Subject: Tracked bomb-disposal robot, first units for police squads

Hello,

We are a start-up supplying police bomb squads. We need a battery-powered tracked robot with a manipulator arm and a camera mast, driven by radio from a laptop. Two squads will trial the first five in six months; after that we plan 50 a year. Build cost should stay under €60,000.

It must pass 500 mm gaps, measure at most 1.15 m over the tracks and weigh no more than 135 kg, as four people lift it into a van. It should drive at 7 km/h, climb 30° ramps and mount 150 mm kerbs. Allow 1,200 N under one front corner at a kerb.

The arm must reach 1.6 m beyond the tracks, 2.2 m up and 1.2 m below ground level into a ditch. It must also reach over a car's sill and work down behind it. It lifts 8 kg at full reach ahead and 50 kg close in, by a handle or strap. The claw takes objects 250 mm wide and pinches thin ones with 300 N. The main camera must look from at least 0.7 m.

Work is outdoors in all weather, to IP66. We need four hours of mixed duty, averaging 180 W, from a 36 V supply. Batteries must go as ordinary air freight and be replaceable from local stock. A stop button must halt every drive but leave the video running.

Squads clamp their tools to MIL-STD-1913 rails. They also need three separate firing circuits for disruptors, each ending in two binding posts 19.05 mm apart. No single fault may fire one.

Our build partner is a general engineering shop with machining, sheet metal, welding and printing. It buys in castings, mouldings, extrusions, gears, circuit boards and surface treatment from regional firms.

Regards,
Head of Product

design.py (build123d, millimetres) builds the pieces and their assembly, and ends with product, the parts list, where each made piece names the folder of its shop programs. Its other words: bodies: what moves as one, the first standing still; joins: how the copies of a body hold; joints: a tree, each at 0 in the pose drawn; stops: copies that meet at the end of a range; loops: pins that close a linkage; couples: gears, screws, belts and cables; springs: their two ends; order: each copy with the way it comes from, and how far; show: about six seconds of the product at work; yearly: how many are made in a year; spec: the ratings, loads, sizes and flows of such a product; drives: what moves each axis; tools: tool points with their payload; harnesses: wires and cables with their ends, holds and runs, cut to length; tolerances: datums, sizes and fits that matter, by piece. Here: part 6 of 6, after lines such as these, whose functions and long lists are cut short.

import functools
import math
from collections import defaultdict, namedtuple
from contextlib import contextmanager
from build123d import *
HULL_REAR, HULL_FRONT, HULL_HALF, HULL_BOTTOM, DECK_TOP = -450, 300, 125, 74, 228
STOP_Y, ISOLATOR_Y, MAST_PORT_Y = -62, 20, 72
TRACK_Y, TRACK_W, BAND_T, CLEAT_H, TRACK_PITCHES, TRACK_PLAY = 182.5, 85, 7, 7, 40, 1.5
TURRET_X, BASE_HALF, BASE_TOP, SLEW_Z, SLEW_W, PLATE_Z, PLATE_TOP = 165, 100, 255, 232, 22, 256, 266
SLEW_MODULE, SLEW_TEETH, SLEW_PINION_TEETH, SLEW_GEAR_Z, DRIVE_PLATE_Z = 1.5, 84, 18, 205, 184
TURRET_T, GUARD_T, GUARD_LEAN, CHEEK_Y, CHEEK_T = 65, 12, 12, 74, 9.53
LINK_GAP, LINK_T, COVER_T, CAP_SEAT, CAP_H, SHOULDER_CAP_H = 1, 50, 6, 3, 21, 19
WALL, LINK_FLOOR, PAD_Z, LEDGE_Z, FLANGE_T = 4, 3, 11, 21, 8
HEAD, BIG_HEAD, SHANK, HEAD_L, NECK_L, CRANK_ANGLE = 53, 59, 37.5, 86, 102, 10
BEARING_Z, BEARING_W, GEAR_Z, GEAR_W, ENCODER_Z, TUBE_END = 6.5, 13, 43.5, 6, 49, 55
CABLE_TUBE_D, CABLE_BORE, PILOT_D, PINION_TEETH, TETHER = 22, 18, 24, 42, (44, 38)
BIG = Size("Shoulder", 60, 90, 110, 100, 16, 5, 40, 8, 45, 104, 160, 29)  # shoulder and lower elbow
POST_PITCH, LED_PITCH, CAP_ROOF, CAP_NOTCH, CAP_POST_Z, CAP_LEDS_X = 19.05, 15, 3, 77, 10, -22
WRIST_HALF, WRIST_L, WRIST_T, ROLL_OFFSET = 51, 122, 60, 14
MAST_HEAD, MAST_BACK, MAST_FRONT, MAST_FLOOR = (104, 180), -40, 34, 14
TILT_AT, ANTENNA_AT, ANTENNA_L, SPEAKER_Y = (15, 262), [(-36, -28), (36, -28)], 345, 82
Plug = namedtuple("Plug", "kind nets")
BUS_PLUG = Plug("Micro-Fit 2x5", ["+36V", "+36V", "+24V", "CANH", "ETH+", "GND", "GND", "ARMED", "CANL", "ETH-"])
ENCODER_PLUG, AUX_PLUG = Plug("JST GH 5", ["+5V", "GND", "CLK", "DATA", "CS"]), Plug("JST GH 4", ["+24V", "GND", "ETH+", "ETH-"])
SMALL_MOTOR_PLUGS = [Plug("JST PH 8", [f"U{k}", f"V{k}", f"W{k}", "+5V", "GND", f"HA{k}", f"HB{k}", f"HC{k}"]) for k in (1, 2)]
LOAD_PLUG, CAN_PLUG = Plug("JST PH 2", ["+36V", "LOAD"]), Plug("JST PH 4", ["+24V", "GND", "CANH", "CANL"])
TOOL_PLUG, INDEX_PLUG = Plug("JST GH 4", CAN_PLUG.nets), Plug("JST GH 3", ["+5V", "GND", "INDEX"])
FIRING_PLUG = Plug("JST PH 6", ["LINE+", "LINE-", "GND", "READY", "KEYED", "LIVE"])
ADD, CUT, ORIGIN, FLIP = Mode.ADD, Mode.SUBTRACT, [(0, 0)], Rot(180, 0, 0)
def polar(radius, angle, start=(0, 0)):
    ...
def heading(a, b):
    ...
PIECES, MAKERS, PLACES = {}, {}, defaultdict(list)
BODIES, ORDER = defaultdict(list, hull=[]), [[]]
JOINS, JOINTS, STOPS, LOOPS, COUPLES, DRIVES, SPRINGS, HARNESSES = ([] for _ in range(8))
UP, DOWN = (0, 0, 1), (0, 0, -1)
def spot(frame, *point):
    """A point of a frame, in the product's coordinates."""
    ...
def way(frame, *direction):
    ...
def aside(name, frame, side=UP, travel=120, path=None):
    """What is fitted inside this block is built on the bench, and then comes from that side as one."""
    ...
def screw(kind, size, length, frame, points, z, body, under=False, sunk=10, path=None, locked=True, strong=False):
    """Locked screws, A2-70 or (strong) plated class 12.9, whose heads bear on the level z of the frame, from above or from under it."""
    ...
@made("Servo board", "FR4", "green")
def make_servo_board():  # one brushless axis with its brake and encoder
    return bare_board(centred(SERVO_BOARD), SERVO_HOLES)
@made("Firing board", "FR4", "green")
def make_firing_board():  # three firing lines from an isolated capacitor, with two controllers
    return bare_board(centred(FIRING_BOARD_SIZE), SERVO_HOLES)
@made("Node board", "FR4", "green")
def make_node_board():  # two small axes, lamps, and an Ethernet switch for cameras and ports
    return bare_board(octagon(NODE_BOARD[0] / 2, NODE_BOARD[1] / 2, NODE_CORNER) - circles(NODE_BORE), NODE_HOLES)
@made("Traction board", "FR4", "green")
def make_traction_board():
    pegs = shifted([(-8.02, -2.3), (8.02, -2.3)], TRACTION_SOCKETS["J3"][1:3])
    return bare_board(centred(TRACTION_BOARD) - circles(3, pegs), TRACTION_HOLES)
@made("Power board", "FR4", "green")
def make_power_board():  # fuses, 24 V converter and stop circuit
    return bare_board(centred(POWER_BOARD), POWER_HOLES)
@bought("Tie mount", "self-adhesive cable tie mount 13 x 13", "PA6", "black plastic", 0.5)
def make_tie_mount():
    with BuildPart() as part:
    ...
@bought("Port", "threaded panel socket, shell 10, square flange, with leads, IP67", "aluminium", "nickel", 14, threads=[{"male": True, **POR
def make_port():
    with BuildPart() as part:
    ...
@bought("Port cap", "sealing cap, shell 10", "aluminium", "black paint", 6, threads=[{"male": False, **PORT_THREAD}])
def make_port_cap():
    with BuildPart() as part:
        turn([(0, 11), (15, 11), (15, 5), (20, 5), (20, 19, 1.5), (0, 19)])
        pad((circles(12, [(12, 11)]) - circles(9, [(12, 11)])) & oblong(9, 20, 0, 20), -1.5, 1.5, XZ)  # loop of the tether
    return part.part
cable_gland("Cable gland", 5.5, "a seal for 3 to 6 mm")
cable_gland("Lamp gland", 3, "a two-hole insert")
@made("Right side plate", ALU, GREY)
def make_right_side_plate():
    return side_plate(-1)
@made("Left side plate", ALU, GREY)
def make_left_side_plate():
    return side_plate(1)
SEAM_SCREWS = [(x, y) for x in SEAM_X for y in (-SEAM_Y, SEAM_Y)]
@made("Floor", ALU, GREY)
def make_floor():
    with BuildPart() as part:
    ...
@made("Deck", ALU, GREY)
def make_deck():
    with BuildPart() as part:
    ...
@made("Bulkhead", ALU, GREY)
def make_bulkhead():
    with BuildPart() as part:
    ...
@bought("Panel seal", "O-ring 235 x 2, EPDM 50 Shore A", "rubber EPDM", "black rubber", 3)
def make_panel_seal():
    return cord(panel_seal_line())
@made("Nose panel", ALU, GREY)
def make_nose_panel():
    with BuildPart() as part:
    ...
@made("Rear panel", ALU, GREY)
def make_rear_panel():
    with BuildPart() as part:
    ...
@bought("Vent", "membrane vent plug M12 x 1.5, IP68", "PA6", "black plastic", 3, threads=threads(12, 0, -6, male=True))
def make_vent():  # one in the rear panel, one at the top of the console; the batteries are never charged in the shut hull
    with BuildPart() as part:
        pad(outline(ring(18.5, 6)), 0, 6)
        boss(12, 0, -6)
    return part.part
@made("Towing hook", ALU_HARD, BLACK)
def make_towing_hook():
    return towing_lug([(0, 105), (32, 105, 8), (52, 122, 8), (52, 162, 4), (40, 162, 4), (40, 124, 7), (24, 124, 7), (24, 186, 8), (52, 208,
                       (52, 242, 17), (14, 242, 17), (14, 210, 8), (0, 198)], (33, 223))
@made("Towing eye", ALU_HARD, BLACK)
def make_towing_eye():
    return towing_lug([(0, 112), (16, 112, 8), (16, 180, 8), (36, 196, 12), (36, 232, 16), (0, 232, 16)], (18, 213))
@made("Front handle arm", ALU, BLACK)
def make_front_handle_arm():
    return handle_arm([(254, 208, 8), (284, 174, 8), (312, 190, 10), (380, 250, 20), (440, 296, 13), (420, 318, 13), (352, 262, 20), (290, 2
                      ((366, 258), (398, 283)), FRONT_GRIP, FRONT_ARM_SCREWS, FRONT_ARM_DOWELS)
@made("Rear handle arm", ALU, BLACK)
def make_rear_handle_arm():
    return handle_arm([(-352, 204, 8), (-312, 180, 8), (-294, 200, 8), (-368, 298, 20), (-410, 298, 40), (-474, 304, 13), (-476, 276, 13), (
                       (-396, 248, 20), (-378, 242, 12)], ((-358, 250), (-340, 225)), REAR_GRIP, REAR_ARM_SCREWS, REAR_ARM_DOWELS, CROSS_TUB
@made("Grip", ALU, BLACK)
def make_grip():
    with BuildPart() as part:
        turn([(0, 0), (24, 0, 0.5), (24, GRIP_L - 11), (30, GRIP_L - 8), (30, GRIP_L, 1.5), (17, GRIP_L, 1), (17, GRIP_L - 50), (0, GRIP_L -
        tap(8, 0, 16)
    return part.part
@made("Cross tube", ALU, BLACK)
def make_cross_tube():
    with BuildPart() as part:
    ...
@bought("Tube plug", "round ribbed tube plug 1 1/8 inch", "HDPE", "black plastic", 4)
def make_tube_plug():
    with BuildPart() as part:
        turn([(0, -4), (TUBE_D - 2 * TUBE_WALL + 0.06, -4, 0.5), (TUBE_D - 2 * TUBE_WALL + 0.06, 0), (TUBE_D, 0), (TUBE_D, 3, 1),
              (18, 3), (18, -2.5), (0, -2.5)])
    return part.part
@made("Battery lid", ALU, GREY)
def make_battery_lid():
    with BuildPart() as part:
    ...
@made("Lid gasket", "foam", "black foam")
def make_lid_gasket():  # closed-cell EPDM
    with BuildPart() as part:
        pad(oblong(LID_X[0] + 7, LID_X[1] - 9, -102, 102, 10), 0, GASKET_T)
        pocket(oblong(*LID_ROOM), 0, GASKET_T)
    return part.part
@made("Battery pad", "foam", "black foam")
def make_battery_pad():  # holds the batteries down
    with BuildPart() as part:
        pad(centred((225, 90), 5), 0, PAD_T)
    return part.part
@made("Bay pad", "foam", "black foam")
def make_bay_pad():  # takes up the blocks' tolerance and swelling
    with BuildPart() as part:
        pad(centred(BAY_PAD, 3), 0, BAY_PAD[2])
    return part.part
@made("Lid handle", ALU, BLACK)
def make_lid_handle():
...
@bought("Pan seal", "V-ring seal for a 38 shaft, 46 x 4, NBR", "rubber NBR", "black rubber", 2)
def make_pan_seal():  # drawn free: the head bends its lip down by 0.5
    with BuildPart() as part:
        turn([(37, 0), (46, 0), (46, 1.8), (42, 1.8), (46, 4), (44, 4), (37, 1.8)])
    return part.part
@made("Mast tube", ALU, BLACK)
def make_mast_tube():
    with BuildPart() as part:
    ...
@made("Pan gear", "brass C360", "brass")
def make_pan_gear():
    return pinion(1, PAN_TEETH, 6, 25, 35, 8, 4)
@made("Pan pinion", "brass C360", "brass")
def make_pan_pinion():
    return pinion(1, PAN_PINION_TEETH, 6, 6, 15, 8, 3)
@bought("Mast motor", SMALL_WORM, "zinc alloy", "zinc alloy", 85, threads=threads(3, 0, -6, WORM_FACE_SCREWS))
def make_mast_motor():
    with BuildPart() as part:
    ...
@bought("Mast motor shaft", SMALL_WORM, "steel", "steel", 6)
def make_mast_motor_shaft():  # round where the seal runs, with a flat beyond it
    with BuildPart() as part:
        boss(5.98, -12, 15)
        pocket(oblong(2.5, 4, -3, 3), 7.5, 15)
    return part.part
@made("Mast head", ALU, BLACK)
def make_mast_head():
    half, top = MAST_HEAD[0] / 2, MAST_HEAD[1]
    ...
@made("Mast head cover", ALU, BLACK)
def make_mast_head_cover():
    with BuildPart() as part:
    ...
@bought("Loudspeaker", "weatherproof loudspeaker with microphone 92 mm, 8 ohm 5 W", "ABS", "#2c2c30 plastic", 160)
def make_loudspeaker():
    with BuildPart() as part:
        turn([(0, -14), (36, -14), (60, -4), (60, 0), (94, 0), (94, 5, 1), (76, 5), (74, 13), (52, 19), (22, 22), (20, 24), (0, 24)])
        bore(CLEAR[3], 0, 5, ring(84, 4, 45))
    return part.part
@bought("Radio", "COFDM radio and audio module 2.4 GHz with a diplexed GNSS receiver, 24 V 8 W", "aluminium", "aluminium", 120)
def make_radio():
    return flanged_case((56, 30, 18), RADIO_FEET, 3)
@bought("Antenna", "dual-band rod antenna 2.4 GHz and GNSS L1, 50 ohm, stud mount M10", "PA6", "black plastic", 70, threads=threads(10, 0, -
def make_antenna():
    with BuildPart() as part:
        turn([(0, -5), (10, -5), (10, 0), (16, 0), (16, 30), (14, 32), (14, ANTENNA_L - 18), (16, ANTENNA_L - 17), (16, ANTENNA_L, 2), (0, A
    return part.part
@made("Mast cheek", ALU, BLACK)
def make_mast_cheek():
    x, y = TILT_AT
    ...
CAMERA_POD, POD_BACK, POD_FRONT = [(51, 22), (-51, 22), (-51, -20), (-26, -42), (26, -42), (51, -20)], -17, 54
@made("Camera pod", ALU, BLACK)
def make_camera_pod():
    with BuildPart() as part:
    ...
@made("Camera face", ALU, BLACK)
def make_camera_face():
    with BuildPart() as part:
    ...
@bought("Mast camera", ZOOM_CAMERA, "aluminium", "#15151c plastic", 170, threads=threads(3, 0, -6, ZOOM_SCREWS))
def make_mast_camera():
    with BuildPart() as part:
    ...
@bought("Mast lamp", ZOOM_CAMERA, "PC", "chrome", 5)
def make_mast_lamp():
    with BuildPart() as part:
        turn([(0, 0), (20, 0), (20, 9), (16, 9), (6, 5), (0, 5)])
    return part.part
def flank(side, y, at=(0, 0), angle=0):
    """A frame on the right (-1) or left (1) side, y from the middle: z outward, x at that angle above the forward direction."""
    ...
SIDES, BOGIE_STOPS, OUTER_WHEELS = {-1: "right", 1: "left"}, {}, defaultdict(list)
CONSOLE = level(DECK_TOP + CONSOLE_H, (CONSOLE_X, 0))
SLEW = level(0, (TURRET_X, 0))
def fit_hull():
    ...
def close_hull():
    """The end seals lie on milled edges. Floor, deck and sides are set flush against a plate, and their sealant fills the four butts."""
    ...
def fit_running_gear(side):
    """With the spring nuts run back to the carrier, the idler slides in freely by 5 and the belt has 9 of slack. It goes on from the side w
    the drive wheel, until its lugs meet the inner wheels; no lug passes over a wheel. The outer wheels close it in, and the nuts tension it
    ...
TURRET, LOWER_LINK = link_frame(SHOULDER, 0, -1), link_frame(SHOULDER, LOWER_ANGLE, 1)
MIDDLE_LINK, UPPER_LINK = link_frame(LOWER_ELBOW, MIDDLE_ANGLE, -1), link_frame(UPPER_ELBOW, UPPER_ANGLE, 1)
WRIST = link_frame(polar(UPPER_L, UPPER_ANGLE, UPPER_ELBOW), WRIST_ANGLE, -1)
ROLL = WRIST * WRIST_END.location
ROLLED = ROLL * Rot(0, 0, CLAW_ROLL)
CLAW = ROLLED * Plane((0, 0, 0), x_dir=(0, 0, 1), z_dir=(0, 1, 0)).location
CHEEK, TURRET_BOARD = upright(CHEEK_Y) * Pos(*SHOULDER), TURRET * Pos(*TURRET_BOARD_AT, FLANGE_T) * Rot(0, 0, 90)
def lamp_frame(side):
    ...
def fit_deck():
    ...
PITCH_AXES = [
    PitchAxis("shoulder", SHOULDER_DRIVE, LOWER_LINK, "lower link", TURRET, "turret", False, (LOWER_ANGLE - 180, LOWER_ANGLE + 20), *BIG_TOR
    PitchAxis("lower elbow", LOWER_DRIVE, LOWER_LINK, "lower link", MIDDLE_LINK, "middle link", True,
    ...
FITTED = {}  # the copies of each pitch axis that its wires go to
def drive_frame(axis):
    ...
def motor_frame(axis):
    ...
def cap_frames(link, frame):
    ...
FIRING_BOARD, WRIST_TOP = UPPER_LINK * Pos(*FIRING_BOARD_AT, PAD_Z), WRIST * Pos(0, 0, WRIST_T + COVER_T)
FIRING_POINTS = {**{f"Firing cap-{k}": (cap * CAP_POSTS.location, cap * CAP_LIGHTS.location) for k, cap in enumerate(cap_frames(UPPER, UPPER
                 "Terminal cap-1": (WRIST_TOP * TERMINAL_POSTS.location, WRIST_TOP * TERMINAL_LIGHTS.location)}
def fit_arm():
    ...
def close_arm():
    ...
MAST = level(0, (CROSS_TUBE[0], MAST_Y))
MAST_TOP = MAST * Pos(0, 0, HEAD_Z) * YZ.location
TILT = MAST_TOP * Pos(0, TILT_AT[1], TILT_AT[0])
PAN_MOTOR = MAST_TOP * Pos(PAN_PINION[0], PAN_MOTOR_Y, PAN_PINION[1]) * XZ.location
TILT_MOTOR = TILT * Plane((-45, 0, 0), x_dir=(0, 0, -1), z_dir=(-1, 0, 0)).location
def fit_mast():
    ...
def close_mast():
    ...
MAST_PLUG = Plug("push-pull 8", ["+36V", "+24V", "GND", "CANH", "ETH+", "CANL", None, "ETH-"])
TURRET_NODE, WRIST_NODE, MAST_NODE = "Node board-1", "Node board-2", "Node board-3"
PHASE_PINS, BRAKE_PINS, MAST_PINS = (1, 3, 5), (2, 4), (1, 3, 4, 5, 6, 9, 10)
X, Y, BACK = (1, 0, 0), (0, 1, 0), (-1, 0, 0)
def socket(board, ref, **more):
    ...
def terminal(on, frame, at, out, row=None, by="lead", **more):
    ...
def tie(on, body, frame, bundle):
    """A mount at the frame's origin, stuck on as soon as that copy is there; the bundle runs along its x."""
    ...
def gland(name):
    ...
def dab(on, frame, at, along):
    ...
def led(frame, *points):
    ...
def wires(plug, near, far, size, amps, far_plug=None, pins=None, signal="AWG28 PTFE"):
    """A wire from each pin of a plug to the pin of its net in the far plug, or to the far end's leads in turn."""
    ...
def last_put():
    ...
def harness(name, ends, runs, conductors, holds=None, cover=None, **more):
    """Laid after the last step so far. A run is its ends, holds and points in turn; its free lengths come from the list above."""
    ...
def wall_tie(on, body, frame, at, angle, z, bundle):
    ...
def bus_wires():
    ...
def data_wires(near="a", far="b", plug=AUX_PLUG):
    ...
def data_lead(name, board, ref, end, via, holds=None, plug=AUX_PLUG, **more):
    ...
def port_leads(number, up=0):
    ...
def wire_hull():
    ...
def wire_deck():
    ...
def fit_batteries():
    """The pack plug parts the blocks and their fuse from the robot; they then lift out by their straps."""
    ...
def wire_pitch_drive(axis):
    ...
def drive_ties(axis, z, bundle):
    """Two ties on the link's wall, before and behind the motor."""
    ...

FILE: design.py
def encoder_lead(axis, angle):
    """It rises from the encoder's rim, away from the gear."""
    return terminal(FITTED[axis.name]["encoder"], drive_frame(axis) * Rot(0, 0, angle), (21, 0, ENCODER_Z + 5), (0.96, 0, 0.28), Y)


def drive_branches(axis):
    """What an elbow or the wrist adds to the harness that crosses it: the bus from its board to the hub, and its encoder."""
    fitted, frame, board = FITTED[axis.name], drive_frame(axis), FITTED[axis.name]["on"]
    ends = {"a": socket(fitted["board"], "J2"), "encoder plug": socket(fitted["board"], "J4"), "encoder": encoder_lead(axis, -65)}
    runs = [["a", *led(board, (-16, 5, 33), (20, 16, 32)), "shank", *led(motor_frame(axis), (axis.drive.motor.length + 15, -17, 44), (38, -20, 44)), "head"],
            ["encoder plug", *led(board, (-4, 17, 22), (25, 17, 27)), "shank"], ["head", *led(frame, (52, -44, 53), (30, -37, 59)), "encoder"]]
    return ends, drive_ties(axis, 43 if axis.drive.size is BIG else 40, 5.6), runs, wires(ENCODER_PLUG, "encoder plug", "encoder", "AWG28 PTFE", 0.05)


def through_hub(axis):
    over_rim = [(54, -43, 54), (36, -28, 64)] if axis.drive.size is BIG else [(48, -37, 52), (30, -24, 63)]
    return ["head", *led(drive_frame(axis), *over_rim, (8, -6, 65), (0, 0, 50), (0, 0, 0))]


def wire_elbow(axis, beyond, angle, board, on):
    """The bus through the hub, and along the next link's floor to that board."""
    ends, holds, runs, conductors = drive_branches(axis)
    floor_tie = lambda frame: tie(FITTED[beyond.name]["shell"], beyond.link_body, frame, 4.8)
    root = beyond.link * Rot(0, 0, angle)
    ties = {"root": floor_tie(root * Pos(100, 0, LINK_FLOOR))}
    if (on.position - root.position).length > 250:
        ties["floor"] = floor_tie(on * Pos(-100, 0, LINK_FLOOR - PAD_Z))
    bend = [(0, 0, 42), (10, 0, 59), (40, 0, 56), (72, 0, 22)] if axis.drive.size.sunk else [(2, 0, 20), (25, 0, 34), (65, 0, 18)]
    runs.append([*through_hub(axis), *led(root, *bend), *ties, *led(on, (-68, 0, 16), (-50, 1, 33)), "b"])
    harness(f"{axis.name.capitalize()} loom", ends | {"b": socket(board, "J1")}, runs, conductors + bus_wires(), holds | ties)


def firing_point(number):
    """The ends at a firing point, and the wires to them from the plug "line"."""
    posts, lights = list(FIRING_POINTS.values())[number - 1]
    ends = {f"post {k}": terminal(f"Binding post-{2 * number - 2 + k}", posts, (*p, -7), DOWN, X, "solder") for k, p in enumerate(POSTS, 1)}
    ends |= {"line": socket("Firing board-1", f"J{2 + number}"), "lights": terminal(f"Firing indicator-{number}", lights, (0, 0, -2.5), DOWN, X)}
    return ends, [wire for far, pins, amps in (("post 1", [1], 2), ("post 2", [2], 2), ("lights", range(3, 7), 0.05))
                  for wire in wires(FIRING_PLUG, "line", far, "AWG24 PTFE" if amps > 1 else "AWG28 PTFE", amps, pins=pins)]


def wire_firing():
    """The leads to the two caps are long enough to be plugged in while the cover is held off."""
    side_wall = lambda x: wall_tie("Upper link-1", "upper link", UPPER_LINK, (x, WALL - SHANK), 90, 32, 2.6)
    near, far = cap_frames(UPPER, UPPER_LINK)
    branches = lambda cap, side: [["roof", *led(cap, (26, 28 * side, 12), (30, 12 * side, 10)), f"post {(3 + side) // 2}"],
                                  ["roof", *led(cap, (22, 26 * side, 13), (28, -5 * side, 13)), f"post {(3 - side) // 2}"],
                                  ["roof", *led(cap, (0, 30 * side, 13), (-20, 12 * side, 8)), "lights"]]
    roof = lambda number, cap, side: dab(f"Firing cap-{number}", cap, (42, 32 * side, CAP_H - CAP_ROOF - 1.5), X) | {"after": f"Firing cap-{number}"}
    ends, conductors = firing_point(1)
    harness("Elbow firing line", ends, [["line", *led(UPPER_LINK, (184, -22, 33)), "wall", *led(UPPER_LINK, (125, -16, 30), (92, -24, 20), (64, -32, 48)), "roof"],
                                        *branches(near, -1)], conductors, {"wall": side_wall(158), "roof": roof(1, near, -1)}, "twisted")
    ends, conductors = firing_point(2)
    harness("Forearm firing line", ends, [["line", *led(UPPER_LINK, (218, -24, 33)), "rear", *led(UPPER_LINK, (295, -23, 32)), "front",
                                           *led(UPPER_LINK, (425, -26, 16), (470, -27, 42), (515, -31, 44), (528, -32, 58)), "roof"], *branches(far, 1)],
            conductors, {"rear": side_wall(262), "front": side_wall(385), "roof": roof(2, far, 1)}, "twisted")
    harness("Upper link bus", {"a": socket("Firing board-1", "J2"), "b": socket(FITTED["wrist pitch"]["board"], "J1")},
            [["a", *led(UPPER_LINK, (256, 1.5, 44), (299, 1.5, 44)), "b"]], bus_wires())


def wire_elbow_port(axis, loom):
    """Its leads share the ties of that loom, and pass round the reducer, under the gear."""
    fitted, frame = FITTED[axis.name], drive_frame(axis)
    beside = lambda hold: hold | {"at": [at + 4 * up for at, up in zip(hold["at"], way(frame, *UP))]}
    harness("Elbow port", {"a": socket(fitted["board"], "J5"), "b": port_leads(3, 2.5)},
            [["a", *led(fitted["on"], (-6, -12, 24), (20, 14, 36)), "shank", *led(motor_frame(axis), (100, -19, 49), (40, -22, 49)), "head"],
             {"via": ["head", *led(frame, (50, -44, 41), (38, -44, 39), *((*polar(43, a), 39) for a in (-90, -105, -120, -133))), "b"], "dressed": True}],
            data_wires(plug=TOOL_PLUG), {name: beside(loom["holds"][name]) for name in ("shank", "head")}, "twisted")


def wire_turret():
    harness("Slip ring leads", {"a": socket(TURRET_NODE, "J1", fitted_in_place=True),
            "b": terminal("Turret slip ring rotor-1", SLEW, (0, 0, DRIVE_PLATE_Z + 27), UP, X)},
            [["a", *led(TURRET, (-87, -49, 52), (-70, -52, 42), (-68, -62, 23)), *led(SLEW, (0, -TURRET_WAY, 252), (0, -6, 230)), "b"]], bus_wires())
    housing_tie = lambda at, angle, z, bundle: wall_tie("Turret housing-1", "turret", TURRET, at, angle, z, bundle)
    fitted = FITTED["shoulder"]
    harness("Shoulder loom", {"a": socket(TURRET_NODE, "J2"), "b": socket(fitted["board"], "J1"), "encoder plug": socket(fitted["board"], "J4"),
                              "encoder": encoder_lead(PITCH_AXES[0], 70)},
            [["a", *led(TURRET, (-85, -38, 55), (-58, -48, 54)), "turret", *led(TURRET, (-6, -40, 55), (0, -10, 57), (0, 0, 38)),
              *led(LOWER_LINK, (0, 0, 50), (5, 4, 63), (18, 16, 62)), "link", *led(LOWER_LINK, (50, 40, 57), (66, 40, 46), (94, 34, 44)), "b"],
             ["encoder", *led(LOWER_LINK, (16, 30, 57)), "link", *led(LOWER_LINK, (50, 44, 56), (64, 46, 38), (82, 45, 32), (120, 48, 32)), "encoder plug"]],
            bus_wires() + wires(ENCODER_PLUG, "encoder plug", "encoder", "AWG28 PTFE", 0.05),
            {"turret": housing_tie((-28, -61), 90, 52, 5.4),
             "link": {"tie": fitted["encoder"], "at": spot(LOWER_LINK, *polar(46, heading((0, 0), TETHER)), ENCODER_Z + 5.7), "along": way(LOWER_LINK, *TETHER, 0)}})
    harness("Lower link bus", {"a": socket(fitted["board"], "J2"), "b": socket(FITTED["lower elbow"]["board"], "J1")},
            [["a", *led(LOWER_LINK, (124, 36, 44)), "wall", *led(LOWER_LINK, (186, 41, 42), (206, 14, 45)), "b"]], bus_wires(),
            {"wall": wall_tie(fitted["shell"], "lower link", LOWER_LINK, (156, BIG_HEAD - WALL), -90, 41, 4.8)})
    data_lead("Turret camera", TURRET_NODE, "J7", terminal("Turret camera-1", PLACES["Turret camera"][0], (*CAMERA_LEAD, -CAMERA_BACK[1]), DOWN, X),
              [*led(TURRET, (-122, -8, 40), (-60, 38, 46)), "roof", *led(TURRET, (22, 44, 48), (37, 14, 46))], {"roof": housing_tie((-12, 60), -90, 48, 2)})
    data_lead("Turret port", TURRET_NODE, "J6", port_leads(2), led(TURRET, (-115, -35, 36), (-140, -18, 36)))


def wire_lamps(after):
    """Plugged in while the turret is open; the leads are tied outside afterwards."""
    outlet = led(TURRET * TURRET_GLAND.location, (0, 0, 21))
    ties = {"plate": tie("Turret plate-1", "turret", SLEW * Pos(-68, 28, PLATE_TOP) * Rot(0, 0, 55), 2.5),
            "cheek": tie("Turret cheek-1", "turret", CHEEK * Pos(-55, -4, -CHEEK_T) * Rot(0, 0, 56) * FLIP, 2.5)}
    ties |= {name: tie("Turret cover-1", "turret", TURRET * Pos(*at, TURRET_T + z) * Rot(0, 0, angle), 2.5)
             for name, at, z, angle in (("rear", (-100, -47), COVER_T - 1, 0), ("front", (-36, 6), COVER_T, 75))}
    late = {"after": last_put()}
    lamp = lambda number, side: terminal(f"Lamp-{number}", lamp_frame(side), (0, 0, -28), DOWN, X, "screw", pitch=3)
    sleeved = lambda *via: {"via": list(via), "cover": "sleeve"}
    harness("Lamp leads", {"a": socket(TURRET_NODE, "J5"), "left": lamp(1, 1), "right": lamp(2, -1) | late},
            [["a", *led(TURRET, (-62, -15, 44), (-105, -22, 48), (-128, -33, 38)), "gland"],
             sleeved("gland", *outlet, *led(SLEW, (-103, -24, 275), (-92, -2, 271)), "plate", *led(SLEW, (-40, 72, 273), (-14, 89, 300)), "cheek",
              *led(CHEEK, (-26, 40, -22), (-14, 52, -65)), "left"),
             sleeved("gland", *outlet, *led(TURRET, (-170, -58, 52), (-150, -50, 76)), "rear", *led(TURRET, (-52, -38, 77)), "front",
                     *led(TURRET, (-24, 42, 85), (-14, 52, 128)), "right")],
            wires(LOAD_PLUG, "a", "left", "AWG28 silicone", 0.5) + wires(LOAD_PLUG, "a", "right", "AWG28 silicone", 0.5),
            {"gland": gland("Lamp gland-1"), **{name: hold | late for name, hold in ties.items()}}, after=after)


def small_motor_wires(channel, near="a", far="b", size="AWG24 PTFE", amps=1.9, signal="AWG28 PTFE"):
    return wires(SMALL_MOTOR_PLUGS[channel], near, far, size, amps, signal=signal)


def wire_claw():
    """From the slip ring's rotor to the jaw motor, and along that motor and through the claw to the camera."""
    rotor = lambda out: terminal("Claw slip ring rotor-1", ROLLED, (0, 3 * out, CLAW_RING_Z - 9), (0, out, 0))
    harness("Jaw motor", {"a": rotor(1), "b": terminal("Jaw motor-1", ROLLED, (12, 0, CLAW_RING_Z), DOWN, Y, "solder", pitch=1.5)},
            [{"via": ["a", *led(ROLLED, (2, 13, CLAW_RING_Z - 9), (10, 11, CLAW_RING_Z - 12), (12, 2, CLAW_RING_Z - 11)), "b"], "dressed": True}],
            small_motor_wires(1, size="AWG26 PTFE", amps=1.7))
    harness("Claw camera", {"a": rotor(-1), "b": terminal("Claw camera-1", CLAW, (134, 0, -2), BACK, Y, "solder", pitch=1.2)},
            [{"via": ["a", *led(ROLLED, (0, -17, CLAW_RING_Z - 9), (0, -17, 0), (0, -17, 33), (*CLAW_WAY, 39)), "potting",
                      *led(CLAW, (90, 0, -14), (120, 0, -12.5), (127, 0, -2)), "b"], "dressed": True}],
            wires(AUX_PLUG, "a", "b", "AWG30 PTFE", 0.05, signal="AWG30 PTFE"),
            {"potting": dab("Roll shaft-1", ROLLED, (*CLAW_WAY, 57), UP) | {"after": "Claw slip ring-1"}}, "twisted")


def wire_wrist():
    axis = PITCH_AXES[-1]
    ends, holds, runs, conductors = drive_branches(axis)
    firing_ends, firing_wires = firing_point(3)
    for k, wire in enumerate(firing_wires[:2], 1):  # the screen ends under the cap, where the two cores part for their posts
        firing_wires.append([wire[0], f"strip.{k}", *wire[2:]])
        wire[2] = f"strip.{k}"
    firing_ends["strip"] = {"by": "strip", "body": "wrist", "at": spot(WRIST, 14, 0, 46), "along": way(WRIST, *X)}
    holds |= {"wall": wall_tie("Upper link-1", "upper link", UPPER_LINK, (272, SHANK - WALL), -90, 38, 3),
              "fork": {"at": spot(WRIST, 0, 0, 30), "along": way(WRIST, *UP)}}
    slack = lambda side: led(WRIST, (28, 8 * side, 50), (22, 28 * side, 54), (4, 28 * side, 55), (-1, 13 * side, 60), (-4, 9.5 * side, 71))
    runs += [["line", *led(UPPER_LINK, (227, -8, 36), (236, 20, 38)), "wall", *led(UPPER_LINK, (295, 23, 40), (360, 26, 43)), "shank"],
             [*through_hub(axis), "fork"], ["fork", *led(WRIST, (-8, 0, 51), (-24, 0, 52)), "b"],
             ["fork", "strip"], ["strip", *slack(1), "post 1"], ["strip", *slack(-1), "post 2"],
             ["fork", *led(WRIST, (14, 5, 42), (38, 4, 48), (36, -6, 55), (14, -2, 57)), "lights"]]
    harness("Wrist loom", ends | firing_ends | {"b": socket(WRIST_NODE, "J1")}, runs, conductors + bus_wires() + firing_wires, holds)
    harness("Roll motor", {"a": socket(WRIST_NODE, "J3"), "b": terminal("Roll motor-1", PLACES["Roll motor"][0], (0, 8, -ROLL_MOTOR_L), DOWN, X)},
            [["a", *led(WRIST, (29, -13, 42), (26, -24, 46)), "b"]], small_motor_wires(0))
    harness("Claw leads", {"a": socket(WRIST_NODE, "J4"), "camera": socket(WRIST_NODE, "J7"),
                           "b": terminal("Claw slip ring-1", ROLL, (7.75, 0, CLAW_RING_Z + RING_BODY[1] + 7), X, UP)},
            [["a", *led(WRIST, (33, 18, 42), (40, 36, 38), (50, 34, 34)), "b"], ["camera", *led(WRIST, (10, 37, 40), (44, 39, 36)), "b"]],
            small_motor_wires(1, size="AWG26 PTFE", amps=1.7) + wires(AUX_PLUG, "camera", "b", "AWG28 PTFE", 0.05, Plug("lead", [None] * 8 + AUX_PLUG.nets)), cover="twisted")
    wall = lambda z: {"wall": dab("Wrist housing-1", WRIST, (25, WALL - WRIST_HALF + 1.5, z), X)}
    data_lead("Wrist camera", WRIST_NODE, "J9", terminal("Wrist camera-1", PLACES["Wrist camera"][0], (0, 0, -WALL), DOWN, X),
              [*led(WRIST, (-20, -19, 40), (8, -38, 32)), "wall", *led(WRIST, (56, -41, 13), (90, -34, 9))], wall(24), fitted_in_place=True)
    harness("Roll index", {"a": socket(WRIST_NODE, "J10"), "b": terminal("Index sensor-1", PLACES["Index sensor"][0], (INDEX_R + 8, 0, -4), DOWN, Y)},
            [["a", *led(WRIST, (-20, -26, 36), (8, -39, 28)), "wall", *led(WRIST, (54, -36, 11), (80, -10, 10)), "b"]],
            wires(INDEX_PLUG, "a", "b", "AWG28 PTFE", 0.05), wall(19), "twisted")
    data_lead("Lower wrist port", WRIST_NODE, "J8", port_leads(4, 3.5), led(WRIST, (-20, 15, 38), (-16, 22, 34), (-24, 27, 25)))
    data_lead("Upper wrist port", WRIST_NODE, "J6", port_leads(5), led(WRIST, (-25, 23, 42)))


def wire_arm():
    for axis in PITCH_AXES:
        wire_pitch_drive(axis)
    wire_turret()
    wire_elbow(*PITCH_AXES[1:3], -CRANK_ANGLE, FITTED["upper elbow"]["board"], FITTED["upper elbow"]["on"])
    wire_elbow(*PITCH_AXES[2:], 0, "Firing board-1", FIRING_BOARD)
    wire_elbow_port(PITCH_AXES[2], HARNESSES[-1])
    wire_firing()
    wire_wrist()


def wire_mast():
    harness("Mast cable", {"a": socket(MAST_NODE, "J1", fitted_in_place=True), "b": terminal("Mast socket-1", CONSOLE, (0, MAST_PORT_Y, 14), UP, X, MAST_PLUG.kind)},
            [["a", *led(MAST_TOP, (0, 60, 9), (0, 45, 6), (0, 25, 0), (0, -65, 3), (0, -82, -3), (0, -85, -15)), "gland"],
             {"via": ["gland", *led(MAST, (-46, 0, 440), (-68, -14, 432), (-62, -60, 395), (10, -92, 360)), "b"], "cover": "sleeve"}],
            wires(BUS_PLUG, "a", "b", "AWG24 silicone", 1.5, MAST_PLUG, MAST_PINS, "AWG24 silicone"), {"gland": gland("Cable gland-1")})
    harness("Pan motor", {"a": socket(MAST_NODE, "J3"), "b": terminal("Mast motor-1", PAN_MOTOR, (3, 6, -20), DOWN, X)},
            [["a", *led(MAST_TOP, (18, 126, 0), (38, 112, 0)), "wall", "b"]], small_motor_wires(0, size="AWG28 PTFE", amps=0.3),
            {"wall": wall_tie("Mast head-1", "mast head", MAST_TOP, (MAST_HEAD[0] / 2 - 5, 92), 180, -2, 2.7)})
    soft = {"size": "AWG28 silicone", "amps": 0.4, "signal": "AWG28 silicone"}
    harness("Camera pod loom", {"a": socket(MAST_NODE, "J4", fitted_in_place=True), "data": socket(MAST_NODE, "J6", fitted_in_place=True),
                                "b": terminal("Mast motor-2", TILT_MOTOR, (-8, 0, -20), DOWN, Y),
                                "camera": terminal("Mast camera-1", TILT, (8, -18, POD_FRONT - 28), DOWN, X, AUX_PLUG.kind, fitted_in_place=True)},
            [["a", *led(MAST_TOP, (-9, 134, -2), (0, 162, -10)), "head"], ["data", *led(MAST_TOP, (-20, 82, 0), (-6, 135, 6), (0, 162, -9)), "head"],
             {"via": ["head", *led(MAST_TOP, (0, 203, -10), (0, 214, -24), (0, 228, -55), (0, 254, -54), (0, 262, -32)), "pod"], "cover": "sleeve"},
             ["pod", *led(TILT, (0, 0, -6), (-8, 0, 7)), "b"], ["pod", *led(TILT, (0, 0, -6), (10, 4, 4), (34, 2, 8), (34, -16, 2), (16, -20, -4)), "camera"]],
            small_motor_wires(1, **soft) + wires(AUX_PLUG, "data", "camera", **soft), {"head": gland("Cable gland-2"), "pod": gland("Cable gland-3")})
    radio = lambda x, y, by, row=X, **more: terminal("Radio-1", PLACES["Radio"][0], (x, y, 18), UP, row, by, **more)
    data_lead("Radio lead", MAST_NODE, "J7", radio(-21, -8, AUX_PLUG.kind), led(MAST_TOP, (-36, 104, -2), (-25, 138, 2)))
    harness("Loudspeaker lead", {"a": radio(19, -8, "JST PH 4"), "b": terminal("Loudspeaker-1", MAST_TOP, (0, SPEAKER_Y + 8, MAST_FRONT + COVER_T - 14), DOWN,
            X, "JST PH 4")},
            [["a", *led(MAST_TOP, (22, 152, 8), (30, 148, 26), (26, 120, 24), (8, 102, 8)), "b"]],
            wires(Plug("JST PH 4", ["SPEAKER+", "SPEAKER-", "MIC+", "MIC-"]), "a", "b", "AWG26 PTFE", 0.8, signal="AWG26 PTFE"), cover="twisted")
    for number, (x, z) in enumerate(ANTENNA_AT, 1):
        harness(f"Antenna lead {number}", {"a": radio(x / 3, 6, "U.FL", Y, exit=way(MAST_TOP, math.copysign(1, x), 0, 0)),
                                           "b": terminal(f"Antenna-{number}", MAST_TOP, (x, MAST_HEAD[1] - 5, z), (0, -1, 0))},
                [["a", *led(MAST_TOP, (0.75 * x, 158, -13), (x, 160, -21)), "b"]], [], cables=[{"kind": "coax", "d": 1.13, "from": "a", "to": "b"}])


# ================================================================ the robot, in its order of assembly
fit_hull()
wire_hull()
with aside("deck with turret", HULL, UP, 200):
    fit_deck()
screw("sunk", 5, 16, HULL, SEAM_SCREWS, DECK_TOP, "hull")
wire_deck()
fit_batteries()
close_hull()
for each in SIDES:
    fit_running_gear(each)
fit_arm()
wire_arm()
close_arm()
fit_mast()
wire_mast()
close_mast()

def copies(piece):
    shape = MAKERS[piece]()
    return [place * shape for place in PLACES[piece]]


if __name__ == "__main__":
    assembly = Compound(children=[
        *copies("Left side plate"),  # Left side plate
        *copies("Stance bush"),  # Stance bush
        *copies("Stance seal"),  # Stance seal
        *copies("Traction motor"),  # Traction motor
        *copies("Traction brake"),  # Traction brake
        *copies("Traction motor shaft"),  # Traction motor shaft
        *copies("Countersunk screw M6x20 with thread lock"),  # Countersunk screw M6x20 with thread lock
        *copies("Jack post"),  # Jack post
        *copies("Countersunk screw M10x20 class 12.9 with thread lock"),  # Countersunk screw M10x20 class 12.9 with thread lock
        *copies("Bogie pivot"),  # Bogie pivot
        *copies("Cap screw M10x20 with thread lock"),  # Cap screw M10x20 with thread lock
        *copies("Bogie stop"),  # Bogie stop
        *copies("Cap screw M10x25 with thread lock"),  # Cap screw M10x25 with thread lock
        *copies("Dowel 5x18"),  # Dowel 5x18
        *copies("Front handle arm"),  # Front handle arm
        *copies("Washer M8"),  # Washer M8
        *copies("Button screw M8x25 with thread lock"),  # Button screw M8x25 with thread lock
        *copies("Grip"),  # Grip
        *copies("Rear handle arm"),  # Rear handle arm
        *copies("Roller bracket"),  # Roller bracket
        *copies("Wheel bearing outer ring"),  # Wheel bearing outer ring
        *copies("Wheel bearing inner ring"),  # Wheel bearing inner ring
        *copies("Axle"),  # Axle
        *copies("Road wheel"),  # Road wheel
        *copies("Axle cap"),  # Axle cap
        *copies("Countersunk screw M5x12 with thread lock"),  # Countersunk screw M5x12 with thread lock
        *copies("Cap screw M6x25 with thread lock"),  # Cap screw M6x25 with thread lock
        *copies("Stance shaft"),  # Stance shaft
        *copies("Stance key"),  # Stance key
        *copies("Stance lever"),  # Stance lever
        *copies("Set screw M6x12 with thread lock"),  # Set screw M6x12 with thread lock
        *copies("Lever bush"),  # Lever bush
        *copies("Stance motor"),  # Stance motor
        *copies("Stance motor output"),  # Stance motor output
        *copies("Shoulder screw 10x20 with thread lock"),  # Shoulder screw 10x20 with thread lock
        *copies("Bulkhead"),  # Bulkhead
        *copies("Bay pad"),  # Bay pad
        *copies("Countersunk screw M4x20 with thread lock"),  # Countersunk screw M4x20 with thread lock
        *copies("Right side plate"),  # Right side plate
        *copies("Floor"),  # Floor
        *copies("Battery tray"),  # Battery tray
        *copies("Countersunk screw M2.5x6 with thread lock"),  # Countersunk screw M2.5x6 with thread lock
        *copies("Electronics tray"),  # Electronics tray
        *copies("Button screw M3x10 with thread lock"),  # Button screw M3x10 with thread lock
        *copies("Standoff M3x6"),  # Standoff M3x6
        *copies("Power board"),  # Power board
        *copies("Cap screw M3x6 with thread lock"),  # Cap screw M3x6 with thread lock
        *copies("Servo board"),  # Servo board
        *copies("Computer"),  # Computer
        *copies("Button screw M4x8 with thread lock"),  # Button screw M4x8 with thread lock
        *copies("Network switch"),  # Network switch
        *copies("Contactor"),  # Contactor
        *copies("Countersunk screw M5x16 with thread lock"),  # Countersunk screw M5x16 with thread lock
        *copies("Driver pod"),  # Driver pod
        *copies("Cap screw M5x20 with thread lock"),  # Cap screw M5x20 with thread lock
        *copies("Traction board"),  # Traction board
        *copies("Tie mount"),  # Tie mount
        *copies("Standby fuse"),  # Standby fuse
        *copies("Button screw M5x8 with nylon patch"),  # Button screw M5x8 with nylon patch
        *copies("Deck"),  # Deck
        *copies("Turret base"),  # Turret base
        *copies("Slew pinion bush"),  # Slew pinion bush
        *copies("Port"),  # Port
        *copies("Cap screw M2.5x6 with thread lock"),  # Cap screw M2.5x6 with thread lock
        *copies("Port cap"),  # Port cap
        *copies("Button screw M4x6 with thread lock"),  # Button screw M4x6 with thread lock
        *copies("Pillar"),  # Pillar
        *copies("Cap screw M6x40 with thread lock"),  # Cap screw M6x40 with thread lock
        *copies("Slewing outer ring"),  # Slewing outer ring
        *copies("Slewing inner ring"),  # Slewing inner ring
        *copies("Cap screw M5x25 with thread lock"),  # Cap screw M5x25 with thread lock
        *copies("Turret seal"),  # Turret seal
        *copies("Turret plate"),  # Turret plate
        *copies("Turret housing"),  # Turret housing
        *copies("Slew gear"),  # Slew gear
        *copies("Cap screw M5x40 with thread lock"),  # Cap screw M5x40 with thread lock
        *copies("Slew drive plate"),  # Slew drive plate
        *copies("Turret motor"),  # Turret motor
        *copies("Turret brake"),  # Turret brake
        *copies("Turret motor shaft"),  # Turret motor shaft
        *copies("Slew pinion"),  # Slew pinion
        *copies("Turret slip ring"),  # Turret slip ring
        *copies("Turret slip ring rotor"),  # Turret slip ring rotor
        *copies("Cap screw M3x8 with thread lock"),  # Cap screw M3x8 with thread lock
        *copies("Encoder"),  # Encoder
        *copies("Encoder ring"),  # Encoder ring
        *copies("Button screw M3x6 with thread lock"),  # Button screw M3x6 with thread lock
        *copies("Cap screw M6x16 with thread lock"),  # Cap screw M6x16 with thread lock
        *copies("Console"),  # Console
        *copies("Emergency stop button"),  # Emergency stop button
        *copies("Panel nut"),  # Panel nut
        *copies("Isolator switch"),  # Isolator switch
        *copies("Isolator knob"),  # Isolator knob
        *copies("Terminal nut"),  # Terminal nut
        *copies("Arming key switch"),  # Arming key switch
        *copies("Vent"),  # Vent
        *copies("Mast socket"),  # Mast socket
        *copies("Battery"),  # Battery
        *copies("Battery strap"),  # Battery strap
        *copies("Main fuse"),  # Main fuse
        *copies("Button screw M5x6 with nylon patch"),  # Button screw M5x6 with nylon patch
        *copies("Nose panel"),  # Nose panel
        *copies("Panel seal"),  # Panel seal
        *copies("Towing hook"),  # Towing hook
        *copies("Countersunk screw M6x16 with thread lock"),  # Countersunk screw M6x16 with thread lock
        *copies("Cap screw M5x16 with thread lock"),  # Cap screw M5x16 with thread lock
        *copies("Rear panel"),  # Rear panel
        *copies("Towing eye"),  # Towing eye
        *copies("Pod lid"),  # Pod lid
        *copies("Pod seal"),  # Pod seal
        *copies("Cap screw M3x12 with thread lock"),  # Cap screw M3x12 with thread lock
        *copies("Badge"),  # Badge
        *copies("Battery lid"),  # Battery lid
        *copies("Lid gasket"),  # Lid gasket
        *copies("Battery pad"),  # Battery pad
        *copies("Lid handle"),  # Lid handle
        *copies("Cap screw M4x30 with thread lock"),  # Cap screw M4x30 with thread lock
        *copies("Cap screw M5x25 with nylon patch"),  # Cap screw M5x25 with nylon patch
        *copies("Bogie"),  # Bogie
        *copies("Bogie bush"),  # Bogie bush
        *copies("Bogie plate"),  # Bogie plate
        *copies("Button screw M4x10 with thread lock"),  # Button screw M4x10 with thread lock
        *copies("Washer M6"),  # Washer M6
        *copies("Gas strut"),  # Gas strut
        *copies("Gas strut rod"),  # Gas strut rod
        *copies("Shoulder screw 8x12 with thread lock"),  # Shoulder screw 8x12 with thread lock
        *copies("Stance spacer"),  # Stance spacer
        *copies("Idler carrier"),  # Idler carrier
        *copies("Tension rod"),  # Tension rod
        *copies("Tension nut with thread lock"),  # Tension nut with thread lock
        *copies("Washer M16"),  # Washer M16
        *copies("Tension spring"),  # Tension spring
        *copies("Idler yoke"),  # Idler yoke
        *copies("Rod guide"),  # Rod guide
        *copies("Guide bush"),  # Guide bush
        *copies("Rod seal"),  # Rod seal
        *copies("Button screw M6x8 with thread lock"),  # Button screw M6x8 with thread lock
        *copies("Shaft cap"),  # Shaft cap
        *copies("Countersunk screw M8x20 with thread lock"),  # Countersunk screw M8x20 with thread lock
        *copies("Drive key"),  # Drive key
        *copies("Drive wheel"),  # Drive wheel
        *copies("Sprocket"),  # Sprocket
        *copies("Track"),  # Track
        *copies("Roller wheel"),  # Roller wheel
        *copies("Lower link"),  # Lower link
        *copies("Shoulder seal"),  # Shoulder seal
        *copies("Shoulder bearing outer ring"),  # Shoulder bearing outer ring
        *copies("Shoulder bearing inner ring"),  # Shoulder bearing inner ring
        *copies("Shoulder hub"),  # Shoulder hub
        *copies("Bearing sleeve"),  # Bearing sleeve
        *copies("Hub ring"),  # Hub ring
        *copies("Shoulder reducer case"),  # Shoulder reducer case

        *copies("Shoulder reducer output"),  # Shoulder reducer output
        *copies("Shoulder reducer input"),  # Shoulder reducer input
        *copies("Cap screw M5x30 class 12.9 with thread lock"),  # Cap screw M5x30 class 12.9 with thread lock
        *copies("Dowel 5x40"),  # Dowel 5x40
        *copies("Input bearing carrier"),  # Input bearing carrier
        *copies("Input bearing outer ring"),  # Input bearing outer ring
        *copies("Input bearing inner ring"),  # Input bearing inner ring
        *copies("Shoulder gear"),  # Shoulder gear
        *copies("Button screw M3x8 with thread lock"),  # Button screw M3x8 with thread lock
        *copies("Shoulder motor"),  # Shoulder motor
        *copies("Shoulder brake"),  # Shoulder brake
        *copies("Shoulder motor shaft"),  # Shoulder motor shaft
        *copies("Cap screw M4x10 with thread lock"),  # Cap screw M4x10 with thread lock
        *copies("Joint pinion"),  # Joint pinion
        *copies("Standoff M3x30"),  # Standoff M3x30
        *copies("Hatch"),  # Hatch
        *copies("Cap screw M8x50 class 12.9 with thread lock"),  # Cap screw M8x50 class 12.9 with thread lock
        *copies("Node board"),  # Node board
        *copies("Camera guard"),  # Camera guard
        *copies("Cap screw M4x12 with thread lock"),  # Cap screw M4x12 with thread lock
        *copies("Turret camera"),  # Turret camera
        *copies("Turret camera window"),  # Turret camera window
        *copies("Lamp gland"),  # Lamp gland
        *copies("Middle link"),  # Middle link
        *copies("Joint seal"),  # Joint seal
        *copies("Joint bearing outer ring"),  # Joint bearing outer ring
        *copies("Joint bearing inner ring"),  # Joint bearing inner ring
        *copies("Joint hub"),  # Joint hub
        *copies("Joint reducer case"),  # Joint reducer case
        *copies("Joint reducer output"),  # Joint reducer output
        *copies("Joint reducer input"),  # Joint reducer input
        *copies("Cap screw M4x20 with thread lock"),  # Cap screw M4x20 with thread lock
        *copies("Dowel 4x20"),  # Dowel 4x20
        *copies("Dowel 5x35"),  # Dowel 5x35
        *copies("Joint gear"),  # Joint gear
        *copies("Elbow motor"),  # Elbow motor
        *copies("Elbow brake"),  # Elbow brake
        *copies("Elbow motor shaft"),  # Elbow motor shaft
        *copies("Upper link"),  # Upper link
        *copies("Wrist motor"),  # Wrist motor
        *copies("Wrist brake"),  # Wrist brake
        *copies("Wrist motor shaft"),  # Wrist motor shaft
        *copies("Firing board"),  # Firing board
        *copies("Grey hatch"),  # Grey hatch
        *copies("Accessory rail"),  # Accessory rail
        *copies("Cap screw M6x40 class 12.9 with thread lock"),  # Cap screw M6x40 class 12.9 with thread lock
        *copies("Wrist housing"),  # Wrist housing
        *copies("Wrist camera"),  # Wrist camera
        *copies("Index sensor"),  # Index sensor
        *copies("Roll motor"),  # Roll motor
        *copies("Roll motor shaft"),  # Roll motor shaft
        *copies("Countersunk screw M3x12 with thread lock"),  # Countersunk screw M3x12 with thread lock
        *copies("Roll pinion"),  # Roll pinion
        *copies("Roll housing"),  # Roll housing
        *copies("Roll pinion bush"),  # Roll pinion bush
        *copies("Roll bearing outer ring"),  # Roll bearing outer ring
        *copies("Roll bearing inner ring"),  # Roll bearing inner ring
        *copies("Roll spacer"),  # Roll spacer
        *copies("Roll shaft"),  # Roll shaft
        *copies("Roll gear"),  # Roll gear
        *copies("Index magnet"),  # Index magnet
        *copies("Set screw M4x8 with thread lock"),  # Set screw M4x8 with thread lock
        *copies("Jaw motor"),  # Jaw motor
        *copies("Jaw motor shaft"),  # Jaw motor shaft
        *copies("Countersunk screw M3x10 with thread lock"),  # Countersunk screw M3x10 with thread lock
        *copies("Dowel 3x24"),  # Dowel 3x24
        *copies("Claw slip ring"),  # Claw slip ring
        *copies("Claw slip ring rotor"),  # Claw slip ring rotor
        *copies("Opening bearing washer"),  # Opening bearing washer
        *copies("Opening bearing cage"),  # Opening bearing cage
        *copies("Jaw screw"),  # Jaw screw
        *copies("Rack nut"),  # Rack nut
        *copies("Closing bearing washer"),  # Closing bearing washer
        *copies("Closing bearing cage"),  # Closing bearing cage
        *copies("Thrust block"),  # Thrust block
        *copies("Claw gasket"),  # Claw gasket
        *copies("Claw half"),  # Claw half
        *copies("Claw camera"),  # Claw camera
        *copies("Jaw pinion"),  # Jaw pinion
        *copies("Cap screw M4x25 with thread lock"),  # Cap screw M4x25 with thread lock
        *copies("Button screw M5x12 class 12.9 with thread lock"),  # Button screw M5x12 class 12.9 with thread lock
        *copies("Crank seal"),  # Crank seal
        *copies("Finger"),  # Finger
        *copies("Finger pivot"),  # Finger pivot
        *copies("Crank"),  # Crank
        *copies("Crank pin"),  # Crank pin
        *copies("Coupler"),  # Coupler
        *copies("Finger pin"),  # Finger pin
        *copies("Button screw M5x6 with thread lock"),  # Button screw M5x6 with thread lock
        *copies("Standoff M3x10"),  # Standoff M3x10
        *copies("Dowel 3x16"),  # Dowel 3x16
        *copies("Lower cover"),  # Lower cover
        *copies("Shoulder cap"),  # Shoulder cap
        *copies("Elbow cap"),  # Elbow cap
        *copies("Cap screw M4x12 class 12.9 with thread lock"),  # Cap screw M4x12 class 12.9 with thread lock
        *copies("Cap screw M4x25 class 12.9 with thread lock"),  # Cap screw M4x25 class 12.9 with thread lock
        *copies("Cap screw M3x10 with thread lock"),  # Cap screw M3x10 with thread lock
        *copies("Middle cover"),  # Middle cover
        *copies("Joint cap"),  # Joint cap
        *copies("Upper cover"),  # Upper cover
        *copies("Firing cap"),  # Firing cap
        *copies("Post insulator"),  # Post insulator
        *copies("Binding post"),  # Binding post
        *copies("Firing indicator"),  # Firing indicator
        *copies("Turret cheek"),  # Turret cheek
        *copies("Trunnion bush"),  # Trunnion bush
        *copies("Lamp bracket"),  # Lamp bracket
        *copies("Lamp"),  # Lamp
        *copies("Lamp lens"),  # Lamp lens
        *copies("Button screw M6x16 with thread lock"),  # Button screw M6x16 with thread lock
        *copies("Cap screw M4x20 class 12.9 with thread lock"),  # Cap screw M4x20 class 12.9 with thread lock
        *copies("Turret cover"),  # Turret cover
        *copies("Wrist cover"),  # Wrist cover
        *copies("Terminal cap"),  # Terminal cap
        *copies("Cap screw M3x16 with thread lock"),  # Cap screw M3x16 with thread lock
        *copies("Cross tube"),  # Cross tube
        *copies("Mast collar"),  # Mast collar
        *copies("Mast buffer"),  # Mast buffer
        *copies("Mast foot"),  # Mast foot
        *copies("Mast tube"),  # Mast tube
        *copies("Pan seal"),  # Pan seal
        *copies("Dowel 4x10"),  # Dowel 4x10
        *copies("Cable gland"),  # Cable gland
        *copies("Indexing plunger"),  # Indexing plunger
        *copies("Clamping lever"),  # Clamping lever
        *copies("Tube plug"),  # Tube plug
        *copies("Mast head"),  # Mast head
        *copies("Pan bush"),  # Pan bush
        *copies("Pan gear"),  # Pan gear
        *copies("Set screw M4x5 with thread lock"),  # Set screw M4x5 with thread lock
        *copies("Mast motor"),  # Mast motor
        *copies("Mast motor shaft"),  # Mast motor shaft
        *copies("Pan pinion"),  # Pan pinion
        *copies("Set screw M3x5 with thread lock"),  # Set screw M3x5 with thread lock
        *copies("Cap screw M3x30 with thread lock"),  # Cap screw M3x30 with thread lock
        *copies("Radio"),  # Radio
        *copies("Mast cheek"),  # Mast cheek
        *copies("Button screw M4x12 with thread lock"),  # Button screw M4x12 with thread lock
        *copies("Camera pod"),  # Camera pod
        *copies("Tilt seal"),  # Tilt seal
        *copies("Set screw M3x10 with thread lock"),  # Set screw M3x10 with thread lock
        *copies("Shoulder screw 6x8 with thread lock"),  # Shoulder screw 6x8 with thread lock
        *copies("Antenna"),  # Antenna
        *copies("Camera face"),  # Camera face
        *copies("Mast camera"),  # Mast camera
        *copies("Mast lamp"),  # Mast lamp
        *copies("Mast head cover"),  # Mast head cover
        *copies("Loudspeaker"),  # Loudspeaker
        *copies("Button screw M3x10 with nylon patch"),  # Button screw M3x10 with nylon patch
    ])

product = {
    "name": "Tracked EOD robot with a seven-axis arm",
    "yearly": 50,
    "pieces": {name: PIECES[name] for name in PLACES},
    "bodies": BODIES, "joins": JOINS, "joints": JOINTS, "stops": STOPS, "loops": LOOPS, "couples": COUPLES,
    "tolerances": {"together": [["Turret plate", "Turret cheek"], ["Wrist housing", "Roll housing"],
                                *([f"{side} side plate", f"{end} handle arm"] for side in ("Right", "Left") for end in ("Front", "Rear"))]},
    "springs": SPRINGS, "drives": DRIVES, "harnesses": HARNESSES, "order": ORDER[0],
    "tools": [{"on": "Claw half-1", "at": spot(CLAW, 200, 0, 0), "payload_kg": 8}],
    "spec": {"grams": 112000, "volts": 36, "watts": 180, "run_hours": 4, "ip": 66, "use": "vehicle, outdoor",
             "loads": [{"on": "Claw half-1", "newtons": 490, "way": DOWN, "at": spot(CLAW, 140, 0, 0)},  # the close lift of 50 kg
                       {"on": "Idler carrier-1", "newtons": 1200, "way": UP, "at": spot(flank(-1, TRACK_Y, IDLER), 0, 0, 0)},  # a kerb under one idler
                       {"on": "Grip-1", "newtons": 575, "way": UP}]},  # carried by four, with a jolt
    "show": [
        {"move": {"left track": 360, "right track": 360, "mast pan": -30, "mast tilt": -20}, "seconds": 1.5},
        {"move": {"shoulder": 30, "lower elbow": -8, "upper elbow": 8, "wrist pitch": -14, "claw roll": 90}, "seconds": 1.5},
        {"move": {"jaws": -8}, "seconds": 0.8},
        {"move": {"shoulder": -15, "lower elbow": -10, "upper elbow": 25, "wrist pitch": -30, "turret": 50, "mast pan": 30, "mast tilt": 15}, "seconds": 2},
    ],
}
